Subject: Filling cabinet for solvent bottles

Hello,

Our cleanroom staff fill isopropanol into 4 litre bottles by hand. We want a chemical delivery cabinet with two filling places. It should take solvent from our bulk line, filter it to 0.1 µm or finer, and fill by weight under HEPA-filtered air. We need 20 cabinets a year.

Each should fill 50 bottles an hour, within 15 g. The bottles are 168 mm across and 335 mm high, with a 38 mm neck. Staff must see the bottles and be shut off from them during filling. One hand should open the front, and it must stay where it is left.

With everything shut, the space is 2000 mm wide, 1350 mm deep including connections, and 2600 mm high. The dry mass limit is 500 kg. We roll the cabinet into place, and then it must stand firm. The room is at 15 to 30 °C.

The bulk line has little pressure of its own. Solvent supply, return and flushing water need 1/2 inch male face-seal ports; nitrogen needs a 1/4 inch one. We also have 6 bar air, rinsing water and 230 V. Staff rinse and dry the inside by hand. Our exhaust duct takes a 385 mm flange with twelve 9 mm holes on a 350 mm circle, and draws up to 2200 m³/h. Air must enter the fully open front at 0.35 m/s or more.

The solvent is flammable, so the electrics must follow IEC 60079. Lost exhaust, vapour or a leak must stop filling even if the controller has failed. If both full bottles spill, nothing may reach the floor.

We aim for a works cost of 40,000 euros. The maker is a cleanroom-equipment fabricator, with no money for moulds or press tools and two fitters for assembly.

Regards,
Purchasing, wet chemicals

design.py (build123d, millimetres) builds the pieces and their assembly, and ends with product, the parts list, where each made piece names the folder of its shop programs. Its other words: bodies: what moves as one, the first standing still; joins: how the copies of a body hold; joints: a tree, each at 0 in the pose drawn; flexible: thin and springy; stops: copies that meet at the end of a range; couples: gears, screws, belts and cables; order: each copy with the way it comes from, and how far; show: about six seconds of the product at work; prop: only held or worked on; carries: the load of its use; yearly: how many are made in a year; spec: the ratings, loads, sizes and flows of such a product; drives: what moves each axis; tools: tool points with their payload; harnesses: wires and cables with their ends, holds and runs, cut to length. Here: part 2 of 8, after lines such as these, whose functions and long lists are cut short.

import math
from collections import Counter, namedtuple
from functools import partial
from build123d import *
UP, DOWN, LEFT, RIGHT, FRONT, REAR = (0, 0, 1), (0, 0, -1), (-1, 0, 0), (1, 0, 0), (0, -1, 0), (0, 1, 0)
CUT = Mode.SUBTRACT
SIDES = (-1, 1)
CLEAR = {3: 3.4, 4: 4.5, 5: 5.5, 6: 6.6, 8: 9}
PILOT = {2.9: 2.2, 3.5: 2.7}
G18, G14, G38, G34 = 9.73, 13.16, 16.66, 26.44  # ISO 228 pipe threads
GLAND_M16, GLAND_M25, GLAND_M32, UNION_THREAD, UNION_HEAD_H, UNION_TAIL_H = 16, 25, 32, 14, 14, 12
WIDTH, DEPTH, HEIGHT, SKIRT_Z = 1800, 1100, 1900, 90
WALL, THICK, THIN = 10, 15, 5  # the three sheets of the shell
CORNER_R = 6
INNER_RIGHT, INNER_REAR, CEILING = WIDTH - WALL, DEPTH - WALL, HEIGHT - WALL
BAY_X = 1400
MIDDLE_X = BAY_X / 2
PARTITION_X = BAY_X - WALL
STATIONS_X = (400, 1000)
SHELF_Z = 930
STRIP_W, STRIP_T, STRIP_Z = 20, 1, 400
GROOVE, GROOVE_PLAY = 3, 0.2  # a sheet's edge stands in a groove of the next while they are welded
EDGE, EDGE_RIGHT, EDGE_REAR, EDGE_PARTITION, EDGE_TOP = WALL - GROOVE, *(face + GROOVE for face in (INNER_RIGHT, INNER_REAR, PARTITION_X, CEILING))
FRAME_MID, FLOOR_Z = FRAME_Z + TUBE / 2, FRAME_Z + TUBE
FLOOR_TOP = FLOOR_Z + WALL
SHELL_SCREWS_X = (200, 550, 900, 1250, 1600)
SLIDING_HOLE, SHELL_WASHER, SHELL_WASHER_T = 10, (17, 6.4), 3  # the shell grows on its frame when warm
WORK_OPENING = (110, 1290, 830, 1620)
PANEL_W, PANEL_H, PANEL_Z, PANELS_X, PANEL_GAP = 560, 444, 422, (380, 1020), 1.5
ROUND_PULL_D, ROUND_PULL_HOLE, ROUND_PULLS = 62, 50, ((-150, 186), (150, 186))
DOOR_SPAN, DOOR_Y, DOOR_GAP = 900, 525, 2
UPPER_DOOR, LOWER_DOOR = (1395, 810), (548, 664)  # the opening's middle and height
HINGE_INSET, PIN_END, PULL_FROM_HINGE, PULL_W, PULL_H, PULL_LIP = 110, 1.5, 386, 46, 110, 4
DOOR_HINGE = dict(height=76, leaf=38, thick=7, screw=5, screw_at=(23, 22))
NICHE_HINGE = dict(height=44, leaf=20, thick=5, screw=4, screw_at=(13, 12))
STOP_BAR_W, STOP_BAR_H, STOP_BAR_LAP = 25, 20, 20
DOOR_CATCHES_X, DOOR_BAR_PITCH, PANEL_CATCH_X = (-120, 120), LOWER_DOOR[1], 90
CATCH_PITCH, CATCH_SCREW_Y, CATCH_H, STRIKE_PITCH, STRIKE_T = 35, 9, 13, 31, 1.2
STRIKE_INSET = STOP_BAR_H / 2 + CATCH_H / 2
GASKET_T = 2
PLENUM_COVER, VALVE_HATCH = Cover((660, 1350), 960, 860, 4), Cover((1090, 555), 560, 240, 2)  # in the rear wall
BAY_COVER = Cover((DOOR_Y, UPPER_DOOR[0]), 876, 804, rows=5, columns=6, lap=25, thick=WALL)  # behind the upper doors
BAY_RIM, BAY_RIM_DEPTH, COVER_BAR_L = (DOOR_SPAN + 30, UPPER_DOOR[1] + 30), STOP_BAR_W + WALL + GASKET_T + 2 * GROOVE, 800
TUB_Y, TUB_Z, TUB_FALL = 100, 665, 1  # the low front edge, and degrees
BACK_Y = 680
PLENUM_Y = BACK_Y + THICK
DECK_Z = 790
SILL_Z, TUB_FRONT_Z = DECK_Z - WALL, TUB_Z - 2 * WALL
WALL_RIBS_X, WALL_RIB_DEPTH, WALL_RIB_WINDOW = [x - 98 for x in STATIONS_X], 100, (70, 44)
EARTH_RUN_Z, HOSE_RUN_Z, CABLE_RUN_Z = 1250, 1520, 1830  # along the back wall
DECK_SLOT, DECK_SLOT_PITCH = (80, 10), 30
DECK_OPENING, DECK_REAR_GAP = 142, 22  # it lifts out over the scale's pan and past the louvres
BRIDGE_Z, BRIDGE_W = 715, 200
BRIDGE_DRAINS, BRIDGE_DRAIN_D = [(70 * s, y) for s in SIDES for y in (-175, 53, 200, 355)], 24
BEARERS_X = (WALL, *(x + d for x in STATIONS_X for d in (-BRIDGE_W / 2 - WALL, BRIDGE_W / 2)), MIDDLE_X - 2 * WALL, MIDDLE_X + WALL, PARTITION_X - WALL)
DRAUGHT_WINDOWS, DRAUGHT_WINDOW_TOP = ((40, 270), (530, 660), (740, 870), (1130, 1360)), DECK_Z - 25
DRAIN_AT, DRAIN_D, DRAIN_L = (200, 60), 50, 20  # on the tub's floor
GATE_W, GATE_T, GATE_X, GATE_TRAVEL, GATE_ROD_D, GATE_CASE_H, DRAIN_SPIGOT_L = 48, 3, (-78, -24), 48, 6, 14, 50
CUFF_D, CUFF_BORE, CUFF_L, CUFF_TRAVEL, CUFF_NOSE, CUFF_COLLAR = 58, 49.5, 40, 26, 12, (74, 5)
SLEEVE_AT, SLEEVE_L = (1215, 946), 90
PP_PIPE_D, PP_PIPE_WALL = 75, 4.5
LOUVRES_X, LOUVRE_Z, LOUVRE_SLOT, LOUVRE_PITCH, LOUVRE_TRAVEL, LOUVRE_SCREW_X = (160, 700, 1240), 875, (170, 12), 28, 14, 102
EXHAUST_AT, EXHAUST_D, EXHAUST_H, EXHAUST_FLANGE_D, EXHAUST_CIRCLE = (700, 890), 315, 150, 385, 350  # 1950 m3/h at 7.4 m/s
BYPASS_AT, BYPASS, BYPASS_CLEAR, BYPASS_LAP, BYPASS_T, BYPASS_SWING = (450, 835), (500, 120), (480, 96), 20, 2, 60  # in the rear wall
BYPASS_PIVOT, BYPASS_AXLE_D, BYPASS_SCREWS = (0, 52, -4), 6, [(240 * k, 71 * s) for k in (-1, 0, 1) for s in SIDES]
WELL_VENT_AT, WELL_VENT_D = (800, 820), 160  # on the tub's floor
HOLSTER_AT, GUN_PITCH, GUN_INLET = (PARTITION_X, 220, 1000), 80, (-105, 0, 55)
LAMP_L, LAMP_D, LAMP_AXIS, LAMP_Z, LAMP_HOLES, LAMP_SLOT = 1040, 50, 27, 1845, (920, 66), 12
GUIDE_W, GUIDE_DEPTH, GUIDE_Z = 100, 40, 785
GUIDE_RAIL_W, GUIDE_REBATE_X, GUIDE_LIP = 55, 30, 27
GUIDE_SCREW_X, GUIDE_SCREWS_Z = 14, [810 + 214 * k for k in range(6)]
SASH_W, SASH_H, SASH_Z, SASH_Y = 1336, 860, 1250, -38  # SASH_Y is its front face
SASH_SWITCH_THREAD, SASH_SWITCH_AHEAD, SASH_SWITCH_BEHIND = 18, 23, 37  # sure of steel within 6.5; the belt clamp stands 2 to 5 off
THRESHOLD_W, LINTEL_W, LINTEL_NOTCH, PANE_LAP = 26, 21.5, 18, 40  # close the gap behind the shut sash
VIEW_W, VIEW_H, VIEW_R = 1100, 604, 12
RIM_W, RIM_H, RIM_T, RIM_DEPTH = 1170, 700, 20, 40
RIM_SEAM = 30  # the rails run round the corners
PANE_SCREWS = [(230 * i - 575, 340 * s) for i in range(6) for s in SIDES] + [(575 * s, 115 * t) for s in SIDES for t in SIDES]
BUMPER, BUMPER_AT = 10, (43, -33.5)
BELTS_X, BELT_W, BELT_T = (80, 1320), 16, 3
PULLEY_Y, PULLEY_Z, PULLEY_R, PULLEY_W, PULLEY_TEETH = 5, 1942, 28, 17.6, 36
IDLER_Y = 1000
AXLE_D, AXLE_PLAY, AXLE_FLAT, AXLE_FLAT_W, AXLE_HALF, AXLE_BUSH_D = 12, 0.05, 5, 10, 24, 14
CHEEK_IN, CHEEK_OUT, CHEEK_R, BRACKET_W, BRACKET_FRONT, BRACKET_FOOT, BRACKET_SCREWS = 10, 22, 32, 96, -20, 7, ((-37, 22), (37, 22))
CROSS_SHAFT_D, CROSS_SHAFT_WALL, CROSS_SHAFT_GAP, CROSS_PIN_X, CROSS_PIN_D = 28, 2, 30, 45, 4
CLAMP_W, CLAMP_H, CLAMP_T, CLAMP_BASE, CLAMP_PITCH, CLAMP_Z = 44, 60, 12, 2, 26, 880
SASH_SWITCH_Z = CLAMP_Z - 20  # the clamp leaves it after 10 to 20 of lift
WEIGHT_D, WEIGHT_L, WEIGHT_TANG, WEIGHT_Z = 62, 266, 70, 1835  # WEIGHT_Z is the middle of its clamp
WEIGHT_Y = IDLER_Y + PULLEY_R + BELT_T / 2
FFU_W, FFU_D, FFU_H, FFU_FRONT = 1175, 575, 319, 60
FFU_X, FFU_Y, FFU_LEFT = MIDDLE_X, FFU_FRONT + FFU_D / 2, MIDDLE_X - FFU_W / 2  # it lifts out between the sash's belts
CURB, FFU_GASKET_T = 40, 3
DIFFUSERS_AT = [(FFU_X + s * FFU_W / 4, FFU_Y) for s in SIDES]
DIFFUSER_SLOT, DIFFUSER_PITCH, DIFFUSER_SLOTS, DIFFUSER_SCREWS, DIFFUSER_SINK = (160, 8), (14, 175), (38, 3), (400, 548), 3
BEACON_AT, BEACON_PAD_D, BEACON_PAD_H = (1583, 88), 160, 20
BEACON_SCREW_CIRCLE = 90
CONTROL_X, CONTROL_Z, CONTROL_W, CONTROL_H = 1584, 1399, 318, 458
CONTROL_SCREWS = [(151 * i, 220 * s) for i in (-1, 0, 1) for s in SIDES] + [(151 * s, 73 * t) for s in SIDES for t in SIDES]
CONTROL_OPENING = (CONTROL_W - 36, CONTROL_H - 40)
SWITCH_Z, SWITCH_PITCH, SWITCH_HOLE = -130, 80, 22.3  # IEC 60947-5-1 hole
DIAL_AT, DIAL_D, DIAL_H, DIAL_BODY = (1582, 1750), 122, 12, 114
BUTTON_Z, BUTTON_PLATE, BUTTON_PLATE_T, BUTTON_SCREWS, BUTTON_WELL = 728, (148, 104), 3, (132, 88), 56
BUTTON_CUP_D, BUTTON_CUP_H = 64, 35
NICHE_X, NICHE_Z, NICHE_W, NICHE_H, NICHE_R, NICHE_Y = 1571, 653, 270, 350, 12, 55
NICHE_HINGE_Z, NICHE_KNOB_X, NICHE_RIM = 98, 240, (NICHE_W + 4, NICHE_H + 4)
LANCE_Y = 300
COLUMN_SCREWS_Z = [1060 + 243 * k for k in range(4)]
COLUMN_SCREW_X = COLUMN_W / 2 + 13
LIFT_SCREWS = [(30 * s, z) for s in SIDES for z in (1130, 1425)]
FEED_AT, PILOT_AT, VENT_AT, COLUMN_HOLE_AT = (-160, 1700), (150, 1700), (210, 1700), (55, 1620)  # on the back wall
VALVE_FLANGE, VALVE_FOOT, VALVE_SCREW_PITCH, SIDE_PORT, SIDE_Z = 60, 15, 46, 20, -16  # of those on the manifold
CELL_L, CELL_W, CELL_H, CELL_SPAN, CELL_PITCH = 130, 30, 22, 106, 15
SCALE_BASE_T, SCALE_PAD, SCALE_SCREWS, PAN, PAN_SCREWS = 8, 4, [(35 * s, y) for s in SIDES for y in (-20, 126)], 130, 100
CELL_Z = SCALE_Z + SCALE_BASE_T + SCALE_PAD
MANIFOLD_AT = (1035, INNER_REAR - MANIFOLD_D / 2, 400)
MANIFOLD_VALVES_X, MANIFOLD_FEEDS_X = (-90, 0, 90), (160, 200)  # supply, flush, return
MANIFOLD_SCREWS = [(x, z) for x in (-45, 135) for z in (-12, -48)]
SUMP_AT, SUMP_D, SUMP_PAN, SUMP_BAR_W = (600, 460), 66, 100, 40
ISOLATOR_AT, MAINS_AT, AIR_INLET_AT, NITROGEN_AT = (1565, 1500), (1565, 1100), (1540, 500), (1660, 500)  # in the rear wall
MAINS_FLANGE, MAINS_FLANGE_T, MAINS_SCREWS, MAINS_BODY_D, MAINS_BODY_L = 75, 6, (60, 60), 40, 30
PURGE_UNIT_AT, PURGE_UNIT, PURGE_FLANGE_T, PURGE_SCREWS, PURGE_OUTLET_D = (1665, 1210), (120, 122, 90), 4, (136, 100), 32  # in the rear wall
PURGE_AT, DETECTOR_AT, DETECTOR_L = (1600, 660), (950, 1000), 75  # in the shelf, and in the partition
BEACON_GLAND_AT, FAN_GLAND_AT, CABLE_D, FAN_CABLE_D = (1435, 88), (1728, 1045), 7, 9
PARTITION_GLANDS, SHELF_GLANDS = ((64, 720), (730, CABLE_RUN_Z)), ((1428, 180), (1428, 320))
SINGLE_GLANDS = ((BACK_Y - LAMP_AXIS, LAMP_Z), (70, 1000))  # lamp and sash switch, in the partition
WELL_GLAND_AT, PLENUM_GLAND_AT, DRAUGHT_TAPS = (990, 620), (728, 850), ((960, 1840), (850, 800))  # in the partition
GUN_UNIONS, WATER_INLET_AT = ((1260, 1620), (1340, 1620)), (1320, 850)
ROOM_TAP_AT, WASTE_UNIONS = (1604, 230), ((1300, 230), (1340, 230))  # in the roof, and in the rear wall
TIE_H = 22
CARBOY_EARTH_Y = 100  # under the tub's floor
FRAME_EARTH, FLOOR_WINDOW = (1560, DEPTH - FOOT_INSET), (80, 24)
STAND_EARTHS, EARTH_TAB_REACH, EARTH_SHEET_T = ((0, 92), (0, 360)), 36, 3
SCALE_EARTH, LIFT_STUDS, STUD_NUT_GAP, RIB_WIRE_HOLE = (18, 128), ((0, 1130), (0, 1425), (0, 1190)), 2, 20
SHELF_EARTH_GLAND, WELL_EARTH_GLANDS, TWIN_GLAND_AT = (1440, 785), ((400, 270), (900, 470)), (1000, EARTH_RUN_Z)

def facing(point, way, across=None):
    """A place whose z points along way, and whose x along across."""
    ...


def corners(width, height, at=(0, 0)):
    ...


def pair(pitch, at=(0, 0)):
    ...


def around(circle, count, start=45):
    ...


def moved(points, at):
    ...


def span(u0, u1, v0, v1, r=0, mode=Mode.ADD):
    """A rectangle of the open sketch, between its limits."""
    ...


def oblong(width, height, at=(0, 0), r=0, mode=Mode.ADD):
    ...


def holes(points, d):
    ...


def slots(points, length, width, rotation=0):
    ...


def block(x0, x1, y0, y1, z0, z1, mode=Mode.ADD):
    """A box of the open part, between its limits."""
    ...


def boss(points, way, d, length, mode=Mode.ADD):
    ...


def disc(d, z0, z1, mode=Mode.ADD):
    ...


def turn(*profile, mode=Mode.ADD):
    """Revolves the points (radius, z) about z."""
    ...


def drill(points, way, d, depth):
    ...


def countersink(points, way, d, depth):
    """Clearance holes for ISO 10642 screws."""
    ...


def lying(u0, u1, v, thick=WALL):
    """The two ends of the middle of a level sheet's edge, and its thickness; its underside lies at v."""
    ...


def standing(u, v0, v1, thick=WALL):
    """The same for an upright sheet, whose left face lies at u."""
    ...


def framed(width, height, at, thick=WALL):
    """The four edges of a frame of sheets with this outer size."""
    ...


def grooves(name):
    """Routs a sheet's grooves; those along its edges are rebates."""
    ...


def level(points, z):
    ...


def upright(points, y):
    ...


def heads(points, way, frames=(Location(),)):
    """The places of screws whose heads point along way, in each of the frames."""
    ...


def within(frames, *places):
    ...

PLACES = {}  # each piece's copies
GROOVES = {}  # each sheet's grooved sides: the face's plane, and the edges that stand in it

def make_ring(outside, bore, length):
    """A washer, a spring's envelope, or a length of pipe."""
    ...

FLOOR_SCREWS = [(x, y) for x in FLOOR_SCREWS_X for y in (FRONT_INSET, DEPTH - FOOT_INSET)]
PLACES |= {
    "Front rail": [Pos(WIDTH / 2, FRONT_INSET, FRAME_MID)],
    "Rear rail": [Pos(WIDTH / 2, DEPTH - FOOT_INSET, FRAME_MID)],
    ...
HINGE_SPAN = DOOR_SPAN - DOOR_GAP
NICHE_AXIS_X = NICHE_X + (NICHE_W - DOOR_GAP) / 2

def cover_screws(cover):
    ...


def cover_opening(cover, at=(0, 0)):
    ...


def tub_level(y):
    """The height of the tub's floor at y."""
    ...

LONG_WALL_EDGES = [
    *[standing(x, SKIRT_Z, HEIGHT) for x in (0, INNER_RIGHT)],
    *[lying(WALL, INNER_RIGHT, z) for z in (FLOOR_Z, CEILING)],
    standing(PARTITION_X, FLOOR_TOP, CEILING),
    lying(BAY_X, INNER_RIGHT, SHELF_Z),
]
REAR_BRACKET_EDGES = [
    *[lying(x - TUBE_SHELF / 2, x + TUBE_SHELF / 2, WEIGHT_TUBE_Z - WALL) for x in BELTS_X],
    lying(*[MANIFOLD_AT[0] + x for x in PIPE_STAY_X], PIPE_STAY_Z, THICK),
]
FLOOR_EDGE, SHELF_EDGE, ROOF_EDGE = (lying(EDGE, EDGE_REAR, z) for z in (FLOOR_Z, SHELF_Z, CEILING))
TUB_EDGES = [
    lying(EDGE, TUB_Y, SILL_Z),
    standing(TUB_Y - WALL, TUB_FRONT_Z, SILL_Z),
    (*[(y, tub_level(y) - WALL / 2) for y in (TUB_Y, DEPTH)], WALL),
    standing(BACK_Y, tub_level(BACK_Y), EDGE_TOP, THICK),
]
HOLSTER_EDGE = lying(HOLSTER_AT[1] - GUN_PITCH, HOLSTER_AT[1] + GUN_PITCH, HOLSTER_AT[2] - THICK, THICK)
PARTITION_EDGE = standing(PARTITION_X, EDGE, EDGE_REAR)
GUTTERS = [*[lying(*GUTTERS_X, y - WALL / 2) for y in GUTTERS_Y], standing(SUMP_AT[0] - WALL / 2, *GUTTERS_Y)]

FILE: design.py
GROOVES |= {
    "Front wall": {"+Y": (Plane.XZ.offset(-WALL), [*LONG_WALL_EDGES, lying(WALL, PARTITION_X, SILL_Z), *framed(*NICHE_RIM, (NICHE_X, NICHE_Z))])},
    "Rear wall": {"-Y": (Plane.XZ, [*LONG_WALL_EDGES, lying(WALL, PARTITION_X, tub_level(INNER_REAR) - WALL), *REAR_BRACKET_EDGES])},
    "Left wall": {"+X": (Plane.YZ.offset(WALL), [FLOOR_EDGE, *TUB_EDGES, ROOF_EDGE])},
    "Right wall": {"-X": (Plane.YZ, [FLOOR_EDGE, SHELF_EDGE, ROOF_EDGE, *framed(*BAY_RIM, BAY_COVER.at)])},
    "Cover seat": {"+Z": (Plane.XY.offset(WALL), framed(*BAY_RIM, (0, 0)))},
    "Partition": {"-X": (Plane.YZ, [*TUB_EDGES, HOLSTER_EDGE]), "+X": (Plane.YZ.offset(WALL), [SHELF_EDGE])},
    "Floor": {"+Z": (Plane.XY.offset(WALL), [standing(MIDDLE_X - WALL / 2, TUB_Y, PLENUM_Y), PARTITION_EDGE, *GUTTERS])},
    "Roof": {"-Z": (Plane.XY, [lying(EDGE, PARTITION_X, BACK_Y, THICK), PARTITION_EDGE])},
}


def hinge_holes(hinge, heights, side):
    """The screws of the leaves to the left (-1) or right (1) of the hinges' axis, from that axis."""
    across, along = hinge["screw_at"]
    return [(side * across, z + s * along) for z in heights for s in SIDES]


def door_hinge_heights(height):
    return [s * (height / 2 - HINGE_INSET) for s in SIDES]


def make_front_wall():
    with BuildPart() as wall:
        with BuildSketch(Plane.XZ):
            span(0, WIDTH, SKIRT_Z, HEIGHT)
            span(*WORK_OPENING, VIEW_R, CUT)
            for x in PANELS_X:
                oblong(PANEL_W, PANEL_H, (x, PANEL_Z), CORNER_R, CUT)
            oblong(NICHE_W, NICHE_H, (NICHE_X, NICHE_Z), NICHE_R, CUT)
            holes(moved(hinge_holes(NICHE_HINGE, (-NICHE_HINGE_Z, NICHE_HINGE_Z), 1), (NICHE_AXIS_X, NICHE_Z)), NICHE_HINGE["screw"])
            oblong(*CONTROL_OPENING, (CONTROL_X, CONTROL_Z), CORNER_R, CUT)
            holes(moved(CONTROL_SCREWS, (CONTROL_X, CONTROL_Z)), 5)
            holes([DIAL_AT], DIAL_BODY + 0.5)
            for x in STATIONS_X:
                holes([(x, BUTTON_Z)], BUTTON_CUP_D + 8)
                holes(corners(*BUTTON_SCREWS, (x, BUTTON_Z)), 4)
            holes([(x, z) for x in (GUIDE_SCREW_X, BAY_X - GUIDE_SCREW_X) for z in GUIDE_SCREWS_Z], 5)
            holes([(BELTS_X[1], SASH_SWITCH_Z)], SASH_SWITCH_THREAD)
        extrude(amount=-WALL)
        grooves("Front wall")
    return wall.part


def make_rear_wall():
    manifold = (MANIFOLD_AT[0], MANIFOLD_AT[2])
    with BuildPart() as wall:
        with BuildSketch(Plane.XZ):
            span(0, WIDTH, SKIRT_Z, HEIGHT)
            oblong(PANEL_W, PANEL_H, (PANELS_X[0], PANEL_Z), CORNER_R, CUT)
            for cover in (PLENUM_COVER, VALVE_HATCH):
                cover_opening(cover, cover.at)
                holes(moved(cover_screws(cover), cover.at), 5)
            holes([(x, FRAME_MID) for x in SHELL_SCREWS_X], SLIDING_HOLE)
            oblong(*[size + 1 for size in BYPASS], BYPASS_AT, CORNER_R, CUT)
            holes(moved(BYPASS_SCREWS, BYPASS_AT), 4)
            holes(moved([(x, SIDE_Z) for x in MANIFOLD_VALVES_X], manifold), 24)
            holes(moved(MANIFOLD_SCREWS, manifold), CLEAR[6])
            holes([ISOLATOR_AT], SWITCH_HOLE)
            holes([MAINS_AT], MAINS_BODY_D + 2)
            holes(corners(*MAINS_SCREWS, MAINS_AT), 4)
            holes([PURGE_UNIT_AT], PURGE_OUTLET_D + 0.5)
            holes(corners(*PURGE_SCREWS, PURGE_UNIT_AT), 5)
            holes([AIR_INLET_AT, WATER_INLET_AT, *WASTE_UNIONS], UNION_THREAD)
            holes([NITROGEN_AT], G14)
        extrude(amount=-WALL)
        grooves("Rear wall")
    return wall.part


def make_left_wall():
    with BuildPart() as wall:
        with BuildSketch(Plane.YZ):
            span(EDGE, EDGE_REAR, SKIRT_Z, HEIGHT)
        extrude(amount=WALL)
        grooves("Left wall")
    return wall.part


def make_right_wall():
    with BuildPart() as wall:
        with BuildSketch(Plane.YZ):
            span(EDGE, EDGE_REAR, SKIRT_Z, HEIGHT)
            for z, height in (UPPER_DOOR, LOWER_DOOR):
                oblong(DOOR_SPAN, height, (DOOR_Y, z), CORNER_R, CUT)
                for s in SIDES:
                    holes(moved(hinge_holes(DOOR_HINGE, door_hinge_heights(height), s), (DOOR_Y + s * HINGE_SPAN / 2, z)), DOOR_HINGE["screw"])
        extrude(amount=WALL)
        grooves("Right wall")
    return wall.part


def make_floor():
    with BuildPart() as floor:
        with BuildSketch():
            span(EDGE, EDGE_RIGHT, EDGE, EDGE_REAR)
            holes(FLOOR_SCREWS, SLIDING_HOLE)
            holes([SUMP_AT], SUMP_D)
            slots([FRAME_EARTH], *FLOOR_WINDOW)
        extrude(amount=WALL)
        grooves("Floor")
    return floor.part


BRACKETS = [Pos(x, PULLEY_Y, PULLEY_Z) for x in BELTS_X] + [Pos(x, IDLER_Y, PULLEY_Z) * Rot(0, 0, 180) for x in BELTS_X]


def make_roof():
    with BuildPart() as roof:
        with BuildSketch():
            span(EDGE, EDGE_RIGHT, EDGE, EDGE_REAR)
            oblong(FFU_W - CURB, FFU_D - CURB, (FFU_X, FFU_Y), CORNER_R, CUT)
            for at in DIFFUSERS_AT:
                holes(corners(*DIFFUSER_SCREWS, at), 4)
            holes([EXHAUST_AT], EXHAUST_D + GROOVE_PLAY)
            holes([(x, WEIGHT_Y) for x in BELTS_X], PP_PIPE_D + GROOVE_PLAY)
            holes([tuple((frame * Pos(*at)).position)[:2] for frame in BRACKETS for at in BRACKET_SCREWS], 6)
            holes(moved(around(BEACON_SCREW_CIRCLE, 3, 90), BEACON_AT), CLEAR[5])
            holes([BEACON_GLAND_AT], GLAND_M16)
            holes([FAN_GLAND_AT], GLAND_M25)
            holes([ROOM_TAP_AT], UNION_THREAD)
        extrude(amount=WALL)
        grooves("Roof")
    return roof.part


def make_partition():
    with BuildPart() as wall:
        with BuildSketch(Plane.YZ):
            span(EDGE, EDGE_REAR, FLOOR_TOP - GROOVE, EDGE_TOP)
            holes([*PARTITION_GLANDS, WELL_GLAND_AT, PLENUM_GLAND_AT], GLAND_M32)
            holes([*SINGLE_GLANDS, *WELL_EARTH_GLANDS, TWIN_GLAND_AT], GLAND_M16)
            holes(DRAUGHT_TAPS, UNION_THREAD)
            holes([DETECTOR_AT], GLAND_M25)
        extrude(amount=WALL)
        grooves("Partition")
    return wall.part


def make_bay_shelf():
    with BuildPart() as shelf:
        with BuildSketch():
            span(BAY_X - GROOVE, EDGE_RIGHT, EDGE, EDGE_REAR)
            holes(SHELF_GLANDS[:1], GLAND_M32)
            holes([SHELF_GLANDS[1], SHELF_EARTH_GLAND], GLAND_M16)
            holes([PURGE_AT], UNION_THREAD)
        extrude(amount=WALL)
    return shelf.part


def make_bar(length, width, thick, name=None):
    """A strip of sheet, from its corner, with the named piece's grooves."""
    with BuildPart() as bar:
        with BuildSketch():
            span(0, length, 0, width)
        extrude(amount=thick)
        if name:
            grooves(name)
    return bar.part


def make_corner_strip():
    return make_bar(HEIGHT - SKIRT_Z, STRIP_W, STRIP_T)


def make_seam_strip():
    return make_bar(WIDTH - WALL - PANELS_X[1] - PANEL_W / 2, STRIP_W, STRIP_T)


def make_rear_cover(cover=PLENUM_COVER):
    with BuildPart() as sheet:
        with BuildSketch():
            oblong(cover.width, cover.height, r=VIEW_R)
            holes(cover_screws(cover), CLEAR[6])
        extrude(amount=cover.thick)
    return sheet.part


def make_rear_gasket(cover=PLENUM_COVER):
    with BuildPart() as gasket:
        with BuildSketch():
            oblong(cover.width, cover.height, r=VIEW_R)
            cover_opening(cover)
            holes(cover_screws(cover), CLEAR[6])
        extrude(amount=GASKET_T)
    return gasket.part


def make_valve_hatch():
    return make_rear_cover(VALVE_HATCH)


def make_hatch_gasket():
    return make_rear_gasket(VALVE_HATCH)


def make_bay_cover():
    """IEC 60079-2: it shuts the purged bay, comes off only with a tool, and bears the test at 200 Pa."""
    return make_rear_cover(BAY_COVER)


def make_bay_gasket():
    return make_rear_gasket(BAY_COVER)


def make_cover_seat():
    with BuildPart() as seat:
        with BuildSketch():
            oblong(*BAY_RIM)
            cover_opening(BAY_COVER)
            holes(cover_screws(BAY_COVER), 5)
        extrude(amount=WALL)
        grooves("Cover seat")
    return seat.part


def make_seat_rail():
    return make_bar(BAY_RIM[0], BAY_RIM_DEPTH, WALL)


def make_seat_stile():
    return make_bar(BAY_RIM[1] - 2 * WALL, BAY_RIM_DEPTH, WALL)


def make_exhaust_collar():
    return make_ring(EXHAUST_D, EXHAUST_D - 2 * THIN, EXHAUST_H + 2 * WALL)


def make_exhaust_flange():
    with BuildPart() as flange:
        with BuildSketch():
            Circle(EXHAUST_FLANGE_D / 2)
            holes([(0, 0)], EXHAUST_D + GROOVE_PLAY)
            holes(around(EXHAUST_CIRCLE, 12), CLEAR[8])
        extrude(amount=WALL)
    return flange.part


def make_bypass_frame():
    with BuildPart() as frame:
        with BuildSketch():
            oblong(*[size + 2 * BYPASS_LAP for size in BYPASS], r=CORNER_R)
            oblong(*BYPASS_CLEAR, r=CORNER_R, mode=CUT)
            holes(BYPASS_SCREWS, CLEAR[4])
        extrude(amount=BYPASS_T)
        with BuildSketch():
            oblong(*BYPASS, r=CORNER_R)
            oblong(*[size - 2 * BYPASS_T for size in BYPASS], r=CORNER_R - BYPASS_T, mode=CUT)
        extrude(amount=-2 * WALL)
        drill([(-BYPASS[0] / 2, *BYPASS_PIVOT[1:])], RIGHT, BYPASS_AXLE_D + 0.1, BYPASS[0])
    return frame.part


def make_bypass_flap():
    """Its weight keeps it shut up to 65 Pa. When the sash comes down it swings in, and the plenum draws the spare air from the room."""
    half, foot = BYPASS[0] / 2 - BYPASS_T - 0.5, 6 - BYPASS[1] / 2 - BYPASS_PIVOT[1]
    with BuildPart() as flap:
        block(-half, half, foot, 0, BYPASS_AXLE_D / 2 - 0.2, -BYPASS_PIVOT[2])
        boss([(-BYPASS[0] / 2, 0, 0)], RIGHT, BYPASS_AXLE_D, BYPASS[0])
        boss([(0, -20, BYPASS_AXLE_D / 2)], DOWN, BYPASS_AXLE_D, 110)
        boss([(0, -20, -65)], DOWN, 30, 35)  # the weight, set along its arm
    return flap.part


REAR_COVER, HATCH = (facing(*upright([cover.at], DEPTH), REAR, LEFT) for cover in (PLENUM_COVER, VALVE_HATCH))
BAY_SEAT = facing((EDGE_RIGHT + GROOVE - BAY_RIM_DEPTH, *BAY_COVER.at), RIGHT, REAR)
BYPASS_DAMPER = facing(*upright([BYPASS_AT], DEPTH), REAR, LEFT)
PLACES |= {
    "Front wall": [Location()],
    "Rear wall": [Pos(0, INNER_REAR, 0)],
    "Left wall": [Location()],
    "Right wall": [Pos(INNER_RIGHT, 0, 0)],
    "Floor": [Pos(0, 0, FLOOR_Z)],
    "Roof": [Pos(0, 0, CEILING)],
    "Partition": [Pos(PARTITION_X, 0, 0)],
    "Bay shelf": [Pos(0, 0, SHELF_Z)],
    "Corner strip": [facing((WIDTH, y, SKIRT_Z), RIGHT, UP) for y in (STRIP_W, DEPTH)],
    "Seam strip": [facing((PANELS_X[1] + PANEL_W / 2, 0, STRIP_Z), FRONT, RIGHT)],
    "Rear gasket": [REAR_COVER],
    "Rear cover": [REAR_COVER * Pos(0, 0, GASKET_T)],
    "Rear cover screw": heads(level(cover_screws(PLENUM_COVER), GASKET_T + THIN), UP, [REAR_COVER]),
    "Hatch gasket": [HATCH],
    "Valve hatch": [HATCH * Pos(0, 0, GASKET_T)],
    "Hatch screw": heads(level(cover_screws(VALVE_HATCH), GASKET_T + THIN), UP, [HATCH]),
    "Cover seat": [BAY_SEAT * Pos(0, 0, -WALL)],
    "Seat rail": [BAY_SEAT * Rot(0, 0, a) * facing((-BAY_RIM[0] / 2, BAY_RIM[1] / 2, -GROOVE), FRONT, RIGHT) for a in (0, 180)],
    "Seat stile": [BAY_SEAT * Rot(0, 0, a) * facing((WALL - BAY_RIM[1] / 2, BAY_RIM[0] / 2, -GROOVE), FRONT, RIGHT) for a in (90, 270)],
    "Bay gasket": [BAY_SEAT],
    "Bay cover": [BAY_SEAT * Pos(0, 0, GASKET_T)],
    "Bay cover screw": heads(level(cover_screws(BAY_COVER), GASKET_T + WALL), UP, [BAY_SEAT]),
    "Bypass frame": [BYPASS_DAMPER],
    "Bypass flap": [BYPASS_DAMPER * Pos(BYPASS_PIVOT)],
    "Bypass screw": heads(level(BYPASS_SCREWS, BYPASS_T), UP, [BYPASS_DAMPER]),
    "Exhaust collar": [Pos(*EXHAUST_AT, CEILING)],
    "Exhaust flange": [Pos(*EXHAUST_AT, HEIGHT + EXHAUST_H)],
}


# ---------------------------------------------------------------- Tub, deck and back wall


GROOVES |= {
    "Tub floor": {"-Z": (Plane.XY.offset(-WALL), [standing(MIDDLE_X - WALL / 2, 0, PLENUM_Y - TUB_Y + GROOVE)])},
    "Sill": {"-Z": (Plane.XY, [lying(0, EDGE_PARTITION - EDGE, TUB_Y - WALL - EDGE)])},
    "Tub front": {"+Y": (Plane.XZ, [lying(EDGE, EDGE_PARTITION, TUB_Z - WALL), *[standing(x, BRIDGE_Z, SILL_Z) for x in sorted(BEARERS_X)]])},
    "Back wall": {
        "-Y": (Plane.XZ, [standing(x, BRIDGE_Z, DECK_Z - THICK) for x in sorted(BEARERS_X)]),
        "+Y": (Plane.XZ.offset(-THICK), [standing(x, TUB_Z, EDGE_TOP, THICK) for x in WALL_RIBS_X]),
    },
}


def louvre_slots(at):
    slots([(at[0], at[1] + (k - 1.5) * LOUVRE_PITCH) for k in range(4)], *LOUVRE_SLOT)


def make_tub_floor():
    with BuildPart() as floor:
        with BuildSketch():
            span(EDGE, EDGE_PARTITION, -GROOVE, EDGE_REAR - TUB_Y)
            holes([DRAIN_AT], DRAIN_D + GROOVE_PLAY)
            holes([SLEEVE_AT], PP_PIPE_D + GROOVE_PLAY)
            holes([WELL_VENT_AT], WELL_VENT_D + GROOVE_PLAY)
        extrude(amount=-WALL)
        grooves("Tub floor")
    return floor.part


def make_tub_front():
    with BuildPart() as front:
        with BuildSketch(Plane.XZ):
            span(EDGE, EDGE_PARTITION, TUB_FRONT_Z, SILL_Z + GROOVE)
        extrude(amount=WALL)
        grooves("Tub front")
    return front.part


def make_sill():
    return make_bar(EDGE_PARTITION - EDGE, TUB_Y - EDGE, WALL, "Sill")


def make_tub_rib():
    foot = FLOOR_TOP - GROOVE
    with BuildPart() as rib:
        with BuildSketch(Plane.YZ):
            Polygon((TUB_Y, foot), (PLENUM_Y, foot), (PLENUM_Y, tub_level(PLENUM_Y) - EDGE), (TUB_Y, TUB_Z - EDGE), align=None)
            span(TUB_Y + 100, PLENUM_Y - 100, FLOOR_TOP + 80, TUB_Z - 110, 40, CUT)
            holes([(TUB_Y + CARBOY_EARTH_Y, TUB_Z - WALL - TIE_H)], RIB_WIRE_HOLE)
        extrude(amount=WALL / 2, both=True)
    return rib.part


def make_drain_pipe():
    return make_ring(DRAIN_D, DRAIN_D - 2 * PP_PIPE_WALL, DRAIN_L + WALL)


def make_drain_valve_body():
    """The origin lies on the floor of its socket. Shut, it keeps a spill in the tub while the carboy is full or out."""
    middle, foot = -GATE_CASE_H / 2, -GATE_CASE_H - DRAIN_SPIGOT_L
    with BuildPart() as body:
        with BuildSketch():
            span(GATE_X[0] - 7, 36, -36, 36, CORNER_R)
        extrude(amount=-GATE_CASE_H)
        disc(DRAIN_D + 10, 0, DRAIN_L - 5)
        disc(DRAIN_D, foot, 0)
        disc(DRAIN_D, 0, DRAIN_L, CUT)
        disc(DRAIN_D - 2 * PP_PIPE_WALL, foot, 0, CUT)
        block(GATE_X[0], GATE_X[1] + GATE_TRAVEL, -GATE_W / 2 - 0.1, GATE_W / 2 + 0.1, middle - GATE_T / 2 - 0.1, middle + GATE_T / 2 + 0.1, CUT)
        drill([(GATE_X[0] + GATE_TRAVEL, 0, middle)], LEFT, GATE_ROD_D + 0.2, 2 * GATE_TRAVEL)
    return body.part


def make_drain_valve_gate():
    grip = GATE_X[0] - GATE_TRAVEL - 20
    with BuildPart() as gate:
        block(*GATE_X, -GATE_W / 2, GATE_W / 2, -GATE_T / 2, GATE_T / 2)
        boss([(grip, 0, 0)], RIGHT, GATE_ROD_D, GATE_X[0] - grip)
        boss([(grip, -30, 0)], REAR, 14, 60)
    return gate.part


def make_drain_cuff():
    """Its nose enters the carboy's dip tube. The rubber grips the valve's spigot, and stays up while the carboy is changed."""
    with BuildPart() as cuff:
        disc(CUFF_D, 0, CUFF_L)
        disc(CUFF_COLLAR[0], CUFF_NOSE, CUFF_NOSE + CUFF_COLLAR[1])
        disc(CUFF_BORE, 0, CUFF_L, CUT)
    return cuff.part


def make_pipe_sleeve():
    return make_ring(PP_PIPE_D, PP_PIPE_D - 2 * PP_PIPE_WALL, SLEEVE_L + WALL)


def make_well_vent():
    """The plenum draws on the pump well through it: 0.5 m/s inward where a panel is off."""
    return make_ring(WELL_VENT_D, WELL_VENT_D - 2 * THIN, SLEEVE_L + WALL)


def make_back_wall():
    bottom = tub_level(PLENUM_Y)
    with BuildPart() as wall:
        with BuildSketch(Plane.XZ):
            span(EDGE, EDGE_PARTITION, bottom, EDGE_TOP)
            for x0, x1 in DRAUGHT_WINDOWS:  # air leaves the tub, and the plenum drains into it
                span(x0, x1, bottom - 20, DRAUGHT_WINDOW_TOP, CORNER_R, CUT)
            for x in LOUVRES_X:
                louvre_slots((x, LOUVRE_Z))
                holes(pair(2 * LOUVRE_SCREW_X, (x, LOUVRE_Z)), 6)
            for x in STATIONS_X:
                holes(moved(LIFT_SCREWS, (x, 0)), 8)
                holes(moved(LIFT_STUDS, (x, 0)), CLEAR[6])
                holes([(x + s * COLUMN_SCREW_X, z) for s in SIDES for z in COLUMN_SCREWS_Z], 5)
                holes([(x, CELL_Z + CELL_H / 2)], 42)  # the load cell's cable, and draught for its pocket
                holes(moved([FEED_AT], (x, 0)), G34)
                holes(moved([FEED_AT], (x, -EARTH_TAB_REACH)), CLEAR[6])
                holes(moved([PILOT_AT, VENT_AT], (x, 0)), UNION_THREAD)
                holes(moved([COLUMN_HOLE_AT], (x, 0)), 40)  # hoses and cables; the plenum draws on the column here
            holes(corners(*LAMP_HOLES, (MIDDLE_X, LAMP_Z)), 5)
            holes(GUN_UNIONS, UNION_THREAD)
        extrude(amount=-THICK)
        grooves("Back wall")
    return wall.part


def make_wall_rib():
    """Keeps the back wall from bowing under a lift; hoses and cables pass its windows."""
    front, rear = PLENUM_Y - GROOVE, PLENUM_Y + WALL_RIB_DEPTH
    with BuildPart() as rib:
        with BuildSketch(Plane.YZ):
            Polygon((front, tub_level(front)), (rear, tub_level(rear)), (rear, CEILING), (front, CEILING), align=None)
            slots([(PLENUM_Y + TIE_H + WALL, z) for z in (HOSE_RUN_Z, CABLE_RUN_Z)], *WALL_RIB_WINDOW, 90)
            holes([(PLENUM_Y + RIB_WIRE_HOLE, z) for z in (LIFT_STUDS[1][1], EARTH_RUN_Z)], RIB_WIRE_HOLE)
        extrude(amount=THICK)
    return rib.part


def make_bearer():
    return make_bar(BACK_Y - TUB_Y + 2 * GROOVE, DECK_Z - THICK - BRIDGE_Z, WALL)

def make_scale_bridge():
    with BuildPart() as bridge:
        with BuildSketch():
            span(-BRIDGE_W / 2, BRIDGE_W / 2, TUB_Y - LANCE_Y, BACK_Y - LANCE_Y)
            holes(SCALE_SCREWS, 6)
            holes(BRIDGE_DRAINS, BRIDGE_DRAIN_D)
        extrude(amount=THICK)
    return bridge.part


def make_deck():
    """One half, about its station; the other half is the same piece turned over."""
    left, right = WALL + 2 - STATIONS_X[0], MIDDLE_X - 1 - STATIONS_X[0]
    columns = [-140 - DECK_SLOT_PITCH * k for k in range(8)] + [140 + DECK_SLOT_PITCH * k for k in range(5)]
    with BuildPart() as deck:
        with BuildSketch():
            span(left, right, TUB_Y + 1 - LANCE_Y, BACK_Y - DECK_REAR_GAP - LANCE_Y, CORNER_R)
            oblong(DECK_OPENING, DECK_OPENING, r=VIEW_R, mode=CUT)
            slots([(x, y) for x in columns for y in (-140, -40, 195, 295)], *DECK_SLOT, 90)
            slots([(DECK_SLOT_PITCH * k, -140) for k in range(-2, 3)], *DECK_SLOT, 90)
        extrude(amount=THICK / 2, both=True)
    return deck.part


def make_louvre():
    with BuildPart() as louvre:
        with BuildSketch():
            oblong(2 * LOUVRE_SCREW_X + 26, 5 * LOUVRE_PITCH, r=CORNER_R)
            louvre_slots((0, 0))
            slots(pair(2 * LOUVRE_SCREW_X, (0, -LOUVRE_TRAVEL / 2)), LOUVRE_TRAVEL + 6.2, 6.2, 90)
        extrude(amount=THIN)
    return louvre.part


def make_holster():
    with BuildPart() as holster:
        with BuildSketch() as outline:
            span(-70, GROOVE, -GUN_PITCH, GUN_PITCH)
            fillet(outline.vertices().group_by(Axis.X)[0], 15)
            holes([(-40, s * GUN_PITCH / 2) for s in SIDES], 14.5)
        extrude(amount=-THICK)
    return holster.part


def make_hand_gun():
    with BuildPart() as gun:
        turn((0, -50), (4, -50), (7, -35), (7, 0), (14, 0), (14, 70), (10, 80), (0, 80))
        boss([GUN_INLET], RIGHT, 24, -GUN_INLET[0])  # grip
        block(-80, -10, -4, 4, 28, 34)  # trigger
    return gun.part


def make_lamp():
    with BuildPart() as lamp:
        boss([(-LAMP_L / 2, 0, LAMP_AXIS)], RIGHT, LAMP_D, LAMP_L)
        for x, _ in pair(LAMP_HOLES[0]):
            block(x - 10, x + 10, -38, 38, 0, 3)
            block(x - 10, x + 10, -12, 12, 3, LAMP_AXIS)
            boss([(x - 10, 0, LAMP_AXIS)], RIGHT, LAMP_D + 3, 20)
        with BuildSketch():
            with Locations(*corners(*LAMP_HOLES)):
                SlotOverall(LAMP_SLOT, CLEAR[5])
        extrude(amount=3, mode=CUT)
    return lamp.part


TUB = Pos(0, TUB_Y, TUB_Z) * Rot(TUB_FALL, 0, 0)
DRAIN_VALVE = TUB * Pos(*DRAIN_AT, -WALL - DRAIN_L)
STATIONS = [Pos(x, 0, 0) for x in STATIONS_X]
AXES = within(STATIONS, Pos(0, LANCE_Y, 0))
LOUVRES = [facing((x, BACK_Y, LOUVRE_Z), FRONT, RIGHT) for x in LOUVRES_X]
LAMP = facing((MIDDLE_X, BACK_Y, LAMP_Z), FRONT, RIGHT)
PLACES |= {
    "Tub floor": [TUB],
    "Tub front": [Pos(0, TUB_Y, 0)],
    "Sill": [Pos(EDGE, EDGE, SILL_Z)],
    "Tub rib": [Pos(MIDDLE_X, 0, 0)],
    "Drain pipe": [DRAIN_VALVE],
    "Drain valve body": [DRAIN_VALVE],
    "Drain valve gate": [DRAIN_VALVE * Pos(0, 0, -GATE_CASE_H / 2)],
    "Pipe sleeve": [TUB * Pos(*SLEEVE_AT, -WALL)],
    "Well vent": [TUB * Pos(*WELL_VENT_AT, -WALL)],
    "Back wall": [Pos(0, BACK_Y, 0)],
    "Wall rib": [Pos(x, 0, 0) for x in WALL_RIBS_X],
    "Bearer": [facing((x, TUB_Y - GROOVE, BRIDGE_Z), RIGHT, REAR) for x in BEARERS_X],
    "Scale bridge": within(AXES, Pos(0, 0, BRIDGE_Z)),
    "Deck": [axis * Pos(0, 0, DECK_Z - THICK / 2) * Rot(0, 180 * k, 0) for k, axis in enumerate(AXES)],
    "Louvre": LOUVRES,
    "Louvre screw": heads(level(pair(2 * LOUVRE_SCREW_X), THIN), UP, LOUVRES),
    "Holster": [Pos(HOLSTER_AT)],
    "Hand gun": [Pos(HOLSTER_AT) * Pos(-40, s * GUN_PITCH / 2) * Rot(0, 0, -50) for s in SIDES],
    "Lamp": [LAMP],
    "Lamp screw": heads(level(corners(*LAMP_HOLES), 3), UP, [LAMP]),
}


# ---------------------------------------------------------------- Doors and access panels
# A door lies along x from its hinges' axis, with y pointing into the cabinet.


def hinge_leaf(hinge, side, knuckles):
    half, thick = hinge["height"] / 2, hinge["thick"]
    with BuildSketch(Plane.XZ) as outline:
        span(side * thick, side * hinge["leaf"], -half, half, 2)
    extrude(outline.sketch, -thick)
    for z0, z1 in knuckles:
        disc(2 * thick - 1, z0, z1)
        block(side, side * (thick + 2), 0, thick, z0, z1)
    countersink(upright(hinge_holes(hinge, [0], side), 0), REAR, hinge["screw"], thick)


def make_fixed_leaf(hinge):
    half = hinge["height"] / 2
    with BuildPart() as leaf:
        hinge_leaf(hinge, -1, ((-half, -half / 2), (half / 2, half)))
        disc(hinge["screw"], -half - PIN_END, half + PIN_END)  # pin
    return leaf.part


def make_moving_leaf(hinge):
    half = hinge["height"] / 4 - 0.1
    with BuildPart() as leaf:
        hinge_leaf(hinge, 1, ((-half, half),))
        disc(hinge["screw"] + 0.1, -half, half, CUT)
    return leaf.part


def make_side_door(height):
    face, half = DOOR_HINGE["thick"], height / 2 - DOOR_GAP
    with BuildPart() as door:
        with BuildSketch(Plane.XZ.offset(-face)):
            span(DOOR_GAP / 2, (HINGE_SPAN - DOOR_GAP) / 2, -half, half, CORNER_R - DOOR_GAP)
            oblong(PULL_W - 2 * PULL_LIP, PULL_H - 2 * PULL_LIP, (PULL_FROM_HINGE, 0), CORNER_R, CUT)
            holes(hinge_holes(DOOR_HINGE, door_hinge_heights(height), 1), DOOR_HINGE["screw"])
        extrude(amount=-WALL)
        drill(upright(corners(STRIKE_PITCH, DOOR_BAR_PITCH - 2 * STRIKE_INSET, (HINGE_SPAN / 2 + DOOR_CATCHES_X[0], 0)), face + WALL), FRONT, PILOT[2.9], 7)
    return door.part


def make_upper_door():
    return make_side_door(UPPER_DOOR[1])


def make_lower_door():
    return make_side_door(LOWER_DOOR[1])


def make_door_pull():
    width, height = PULL_W - 2 * PULL_LIP - 0.2, PULL_H - 2 * PULL_LIP - 0.2
    with BuildPart() as pull:
        with BuildSketch():
            oblong(PULL_W, PULL_H, r=CORNER_R + PULL_LIP)
        extrude(amount=2)
        with BuildSketch():
            oblong(width, height, r=CORNER_R)
        extrude(amount=-18)
        with BuildSketch(Plane.XZ):  # barbs behind the door
            Polygon((-width / 2 - 0.6, -WALL), (-width / 2, -WALL - 4), (width / 2, -WALL - 4), (width / 2 + 0.6, -WALL), align=None)
        extrude(amount=12, both=True)
        with BuildSketch(Plane.XY.offset(2)):
            oblong(width - 3, height - 3, r=CORNER_R - 1.5)
        extrude(amount=-18.5, mode=CUT)
    return pull.part


def make_round_pull():
    r = ROUND_PULL_HOLE / 2 - 0.1
    with BuildPart() as pull:
        turn((0, -18), (r, -18), (r, -WALL - 4), (r + 0.5, -WALL), (r, -WALL), (r, 0), (ROUND_PULL_D / 2, 0), (ROUND_PULL_D / 2 - 1, 2), (r - 1.5, 2), (r - 1.5, -16.5), (0, -16.5))
    return pull.part


def make_access_panel():
    with BuildPart() as panel:
        with BuildSketch(Plane.XZ):
            span(PANEL_GAP - PANEL_W / 2, PANEL_W / 2 - PANEL_GAP, -PANEL_H / 2, PANEL_H / 2 - PANEL_GAP, CORNER_R)
            holes(ROUND_PULLS, ROUND_PULL_HOLE)
        extrude(amount=-WALL)
        for s in SIDES:
            drill(upright(pair(STRIKE_PITCH, (s * PANEL_CATCH_X, s * (STRIKE_INSET - PANEL_H / 2))), WALL), FRONT, PILOT[2.9], 7)
    return panel.part


def make_stop_bar(opening, fittings):
    """Welded behind the edge of an opening; it carries catches and switches."""
    with BuildPart() as bar:
        block(-opening / 2 - STOP_BAR_LAP, opening / 2 + STOP_BAR_LAP, 0, STOP_BAR_W, -STOP_BAR_H / 2, STOP_BAR_H / 2)
        for x in fittings:
            drill(level(pair(CATCH_PITCH, (x, CATCH_SCREW_Y)), STOP_BAR_H / 2), DOWN, PILOT[2.9], 12)
    return bar.part


def make_switch_bar():
    return make_stop_bar(PANEL_W, (0, PANEL_CATCH_X))


def make_cover_bar():
    """Stiffens the bay's cover, and carries the upper doors' catches."""
    return make_stop_bar(COVER_BAR_L - 2 * STOP_BAR_LAP, DOOR_CATCHES_X)


def make_door_bar():
    return make_stop_bar(DOOR_SPAN, DOOR_CATCHES_X)


def make_panel_bar():
    return make_stop_bar(PANEL_W, (PANEL_CATCH_X,))


def make_catch():
    with BuildPart() as catch:
        block(-23, 23, 4, 15.2, 0, 3)
        block(-12, 12, 2, 15.2, 0, CATCH_H)
        block(-10, 10, STRIKE_T, 2, 2, 11)  # poles
        drill(level(pair(CATCH_PITCH, (0, CATCH_SCREW_Y)), 0), UP, 3.5, 3)
    return catch.part


def make_strike():
    with BuildPart() as strike:
        with BuildSketch(Plane.XZ):
            oblong(40, 12, (0, CATCH_H / 2), 2)
            holes(pair(STRIKE_PITCH, (0, CATCH_H / 2)), CLEAR[3])
        extrude(amount=-STRIKE_T)
    return strike.part


def make_panel_switch():
    with BuildPart() as switch:
        block(-23, 23, 4, 16, 0, 3)
        block(-12, 12, 4, 40, 0, 18)
        boss([(0, 0, 9)], REAR, 8, 4)  # plunger, pressed
        drill(level(pair(CATCH_PITCH, (0, CATCH_SCREW_Y)), 0), UP, 3.5, 3)
    return switch.part


DOORS = [(facing((WIDTH + DOOR_HINGE["thick"], DOOR_Y + s * HINGE_SPAN / 2, z), (0, 0, -s), (0, -s, 0)), height) for z, height in (UPPER_DOOR, LOWER_DOOR) for s in SIDES]
DOOR_HINGES = [frame * Pos(0, 0, z) for frame, height in DOORS for z in door_hinge_heights(height)]
DOOR_BARS = [facing((INNER_RIGHT, DOOR_Y, z - s * DOOR_BAR_PITCH / 2), (0, 0, s), (0, s, 0)) for z, _ in (UPPER_DOOR, LOWER_DOOR) for s in SIDES]
PANELS = [Pos(x, 0, PANEL_Z) for x in PANELS_X] + [Pos(PANELS_X[0], DEPTH, PANEL_Z) * Rot(0, 0, 180)]
PANEL_BARS = within(PANELS, *[Rot(0, a, 0) * Pos(0, WALL, -PANEL_H / 2) for a in (0, 180)])
CATCHES = [frame * Pos(HINGE_SPAN / 2 + DOOR_CATCHES_X[0], DOOR_HINGE["thick"] + WALL) * Rot(0, a, 0) * Pos(0, 0, (STOP_BAR_H - DOOR_BAR_PITCH) / 2) for frame, _ in DOORS for a in (0, 180)]
CATCHES += within(PANEL_BARS, Pos(PANEL_CATCH_X, 0, STOP_BAR_H / 2))
PANEL_SWITCHES = within(PANEL_BARS[1::2], Pos(0, 0, STOP_BAR_H / 2))
PLACES |= {
    "Upper door": [frame for frame, _ in DOORS[:2]],
    "Lower door": [frame for frame, _ in DOORS[2:]],
    "Door pull": [frame * facing((PULL_FROM_HINGE, DOOR_HINGE["thick"], 0), FRONT, RIGHT) for frame, _ in DOORS],
    "Wall leaf": DOOR_HINGES,
    "Door leaf": DOOR_HINGES,
    "Wall leaf screw": heads(upright(hinge_holes(DOOR_HINGE, [0], -1), 0), FRONT, DOOR_HINGES),
    "Door leaf screw": heads(upright(hinge_holes(DOOR_HINGE, [0], 1), 0), FRONT, DOOR_HINGES),
    "Cover bar": DOOR_BARS[:2],
    "Door bar": DOOR_BARS[2:],
    "Access panel": PANELS,
    "Round pull": heads(upright(ROUND_PULLS, 0), FRONT, PANELS),
    "Panel bar": PANEL_BARS[0::2],
    "Switch bar": PANEL_BARS[1::2],
    "Catch": CATCHES,
    "Strike": CATCHES,
    "Panel switch": PANEL_SWITCHES,
    "Catch screw": heads(level(pair(CATCH_PITCH, (0, CATCH_SCREW_Y)), 3), UP, CATCHES + PANEL_SWITCHES),
    "Strike screw": heads(upright(pair(STRIKE_PITCH, (0, CATCH_H / 2)), STRIKE_T), REAR, CATCHES),
}


# ---------------------------------------------------------------- Sash and its balance

BUMPER_Z = SASH_Z - SASH_H / 2 - BUMPER
BETWEEN_GUIDES = BAY_X - 2 * (GUIDE_RAIL_W + 1)


def make_left_guide():
    with BuildPart() as guide:
        with BuildSketch(Plane.XZ):
            span(0, GUIDE_RAIL_W, GUIDE_Z, HEIGHT)
            holes([(GUIDE_SCREW_X, z) for z in GUIDE_SCREWS_Z], CLEAR[5])
        extrude(amount=GUIDE_DEPTH)
        with BuildSketch(Plane.XZ.offset(GUIDE_LIP)):
            span(GUIDE_REBATE_X, GUIDE_W, BUMPER_Z, HEIGHT + 20, CORNER_R)
        extrude(amount=GUIDE_DEPTH, mode=CUT)
        drill([(*BUMPER_AT, GUIDE_Z)], UP, 4, BUMPER_Z - GUIDE_Z)
    return guide.part


def make_right_guide():
    with BuildPart() as guide:
        add(make_left_guide())
        mirror(about=Plane.YZ, mode=Mode.REPLACE)
    return guide.part


def make_guide_cover():
    with BuildPart() as cover:
        with BuildSketch(Plane.XZ):
            span(0, GUIDE_W, GUIDE_Z, HEIGHT)
            holes([(GUIDE_SCREW_X, z) for z in GUIDE_SCREWS_Z], CLEAR[5])
        extrude(amount=WALL / 2, both=True)
    return cover.part


def make_sash_stop():
    return make_bar(CLAMP_W, 30, 20)


def make_threshold():
    return make_bar(BETWEEN_GUIDES, THRESHOLD_W, WALL)


def make_lintel():
    """Reaches out to the pane, whose screw heads pass its notches."""
    with BuildPart() as lintel:
        with BuildSketch():
            span(-BETWEEN_GUIDES / 2, BETWEEN_GUIDES / 2, -LINTEL_W, 0)
            holes(sorted({(x, SASH_Y + WALL + THIN) for x, _ in PANE_SCREWS}), LINTEL_NOTCH)
        extrude(amount=WALL)
    return lintel.part


def make_sash_plate():
    with BuildPart() as plate:
        with BuildSketch():
            oblong(SASH_W, SASH_H, r=3)
            oblong(VIEW_W, VIEW_H, r=VIEW_R, mode=CUT)
            holes(PANE_SCREWS, 4)
            for x in BELTS_X:
                holes(pair(CLAMP_PITCH, (x - MIDDLE_X, CLAMP_Z - SASH_Z)), CLEAR[5])
        extrude(amount=-WALL)
        countersink([(*at, 0) for x in BELTS_X for at in pair(CLAMP_PITCH, (x - MIDDLE_X, CLAMP_Z - SASH_Z))], DOWN, 5, WALL)
    return plate.part


def make_rim_rail():
    with BuildPart() as rail:
        with BuildSketch() as outline:
            span(-RIM_W / 2, RIM_W / 2, -RIM_SEAM, 0)
            fillet(outline.vertices().group_by(Axis.Y)[-1], CORNER_R)
            span(RIM_T - RIM_W / 2, RIM_W / 2 - RIM_T, -2 * RIM_SEAM, -RIM_T, CORNER_R, CUT)
        extrude(amount=RIM_DEPTH)
    return rail.part


def make_rim_stile():
    return make_bar(RIM_T, RIM_H - 2 * RIM_SEAM, RIM_DEPTH)


def make_pane():
    with BuildPart() as pane:
        with BuildSketch():
            oblong(RIM_W, RIM_H + PANE_LAP, (0, PANE_LAP / 2), CORNER_R)
            holes(PANE_SCREWS, CLEAR[5])
        extrude(amount=THIN)
    return pane.part


def make_belt_clamp():
    with BuildPart() as clamp:
        block(-CLAMP_W / 2, CLAMP_W / 2, 0, CLAMP_T, -CLAMP_H / 2, CLAMP_H / 2)
        block(-BELT_W / 2, BELT_W / 2, CLAMP_BASE, CLAMP_BASE + BELT_T, -CLAMP_H / 2, CLAMP_H / 2, CUT)
        drill(upright(pair(CLAMP_PITCH), 0), REAR, 5, CLAMP_T)
    return clamp.part


def make_sash_belt():
    run, drop = IDLER_Y - PULLEY_Y, CLAMP_Z - CLAMP_H / 2 - PULLEY_Z
    with BuildPart() as belt:
        with BuildSketch(Plane.YZ):
            for r, mode in ((PULLEY_R + BELT_T, Mode.ADD), (PULLEY_R, CUT)):
                span(-r, run + r, drop - 100, r, r, mode)
            span(-100, run + 100, drop - 200, drop, mode=CUT)
            span(run, run + 100, drop, WEIGHT_Z - CLAMP_H / 2 - PULLEY_Z, mode=CUT)
        extrude(amount=BELT_W / 2, both=True)
    return belt.part


def make_pulley_bracket():
    foot, shift = HEIGHT - PULLEY_Z, CHEEK_R - PULLEY_R - 1
    with BuildPart() as bracket:
        with BuildSketch(Plane.YZ):
            with Locations((shift, 0)):
                Circle(CHEEK_R)
            span(shift - CHEEK_R, shift + CHEEK_R, foot, 0)
            holes([(0, 0)], AXLE_BUSH_D)
        extrude(amount=CHEEK_OUT, both=True)
        block(-CHEEK_IN, CHEEK_IN, -50, 50, foot, 50, CUT)
        with BuildSketch(Plane.XY.offset(foot)) as sole:
            span(-BRACKET_W / 2, BRACKET_W / 2, BRACKET_FRONT, shift + CHEEK_R, CORNER_R)
            span(-CHEEK_OUT, CHEEK_OUT, shift - CHEEK_R, 0)
            fillet([sole.vertices().sort_by_distance((s * CHEEK_OUT, BRACKET_FRONT, 0))[0] for s in SIDES], 8.5)
            holes([(0, shift - CHEEK_R)], 2 * CHEEK_IN)  # the belt passes here
            holes(BRACKET_SCREWS, CLEAR[6])
        extrude(amount=BRACKET_FOOT)
    return bracket.part


def make_pulley():
    with BuildPart() as pulley:
        with BuildSketch():
            Circle(PULLEY_R)
            holes(around(2 * PULLEY_R - 1, PULLEY_TEETH, 0), 3.2)  # HTD 5M
            holes([(0, 0)], AXLE_D)
        extrude(amount=PULLEY_W / 2, both=True)
        drill([(0, 0, 0)], RIGHT, 5, PULLEY_R)
    return pulley.part


def axle_journal():
    disc(AXLE_D - AXLE_PLAY, -AXLE_HALF, AXLE_HALF)
    block(AXLE_FLAT, AXLE_D, -AXLE_D, AXLE_D, -AXLE_FLAT_W / 2, AXLE_FLAT_W / 2, CUT)  # for the pulley's set screw


def make_drive_axle():
    with BuildPart() as axle:
        axle_journal()
        disc(CROSS_SHAFT_D + 8, AXLE_HALF, CROSS_SHAFT_GAP)
        disc(CROSS_SHAFT_D - 2 * CROSS_SHAFT_WALL - 0.2, CROSS_SHAFT_GAP, 2 * CROSS_PIN_X - CROSS_SHAFT_GAP)
        ends = axle.edges().group_by(Axis.Z)
        chamfer(ends[0] + ends[-1], 0.8)
        drill([(-CROSS_SHAFT_D / 2, 0, CROSS_PIN_X)], RIGHT, CROSS_PIN_D, CROSS_SHAFT_D)
    return axle.part


def make_idler_axle():
    with BuildPart() as axle:
        axle_journal()
        ends = axle.edges().group_by(Axis.Z)
        chamfer(ends[0] + ends[-1], 0.8)
    return axle.part


def make_cross_shaft():
    half = (BELTS_X[1] - BELTS_X[0]) / 2
    with BuildPart() as shaft:
        with BuildSketch():
            Circle(CROSS_SHAFT_D / 2)
            Circle(CROSS_SHAFT_D / 2 - CROSS_SHAFT_WALL, mode=CUT)
        extrude(amount=half - CROSS_SHAFT_GAP, both=True)
        drill([(-CROSS_SHAFT_D / 2, 0, s * (half - CROSS_PIN_X)) for s in SIDES], RIGHT, CROSS_PIN_D, CROSS_SHAFT_D)
    return shaft.part
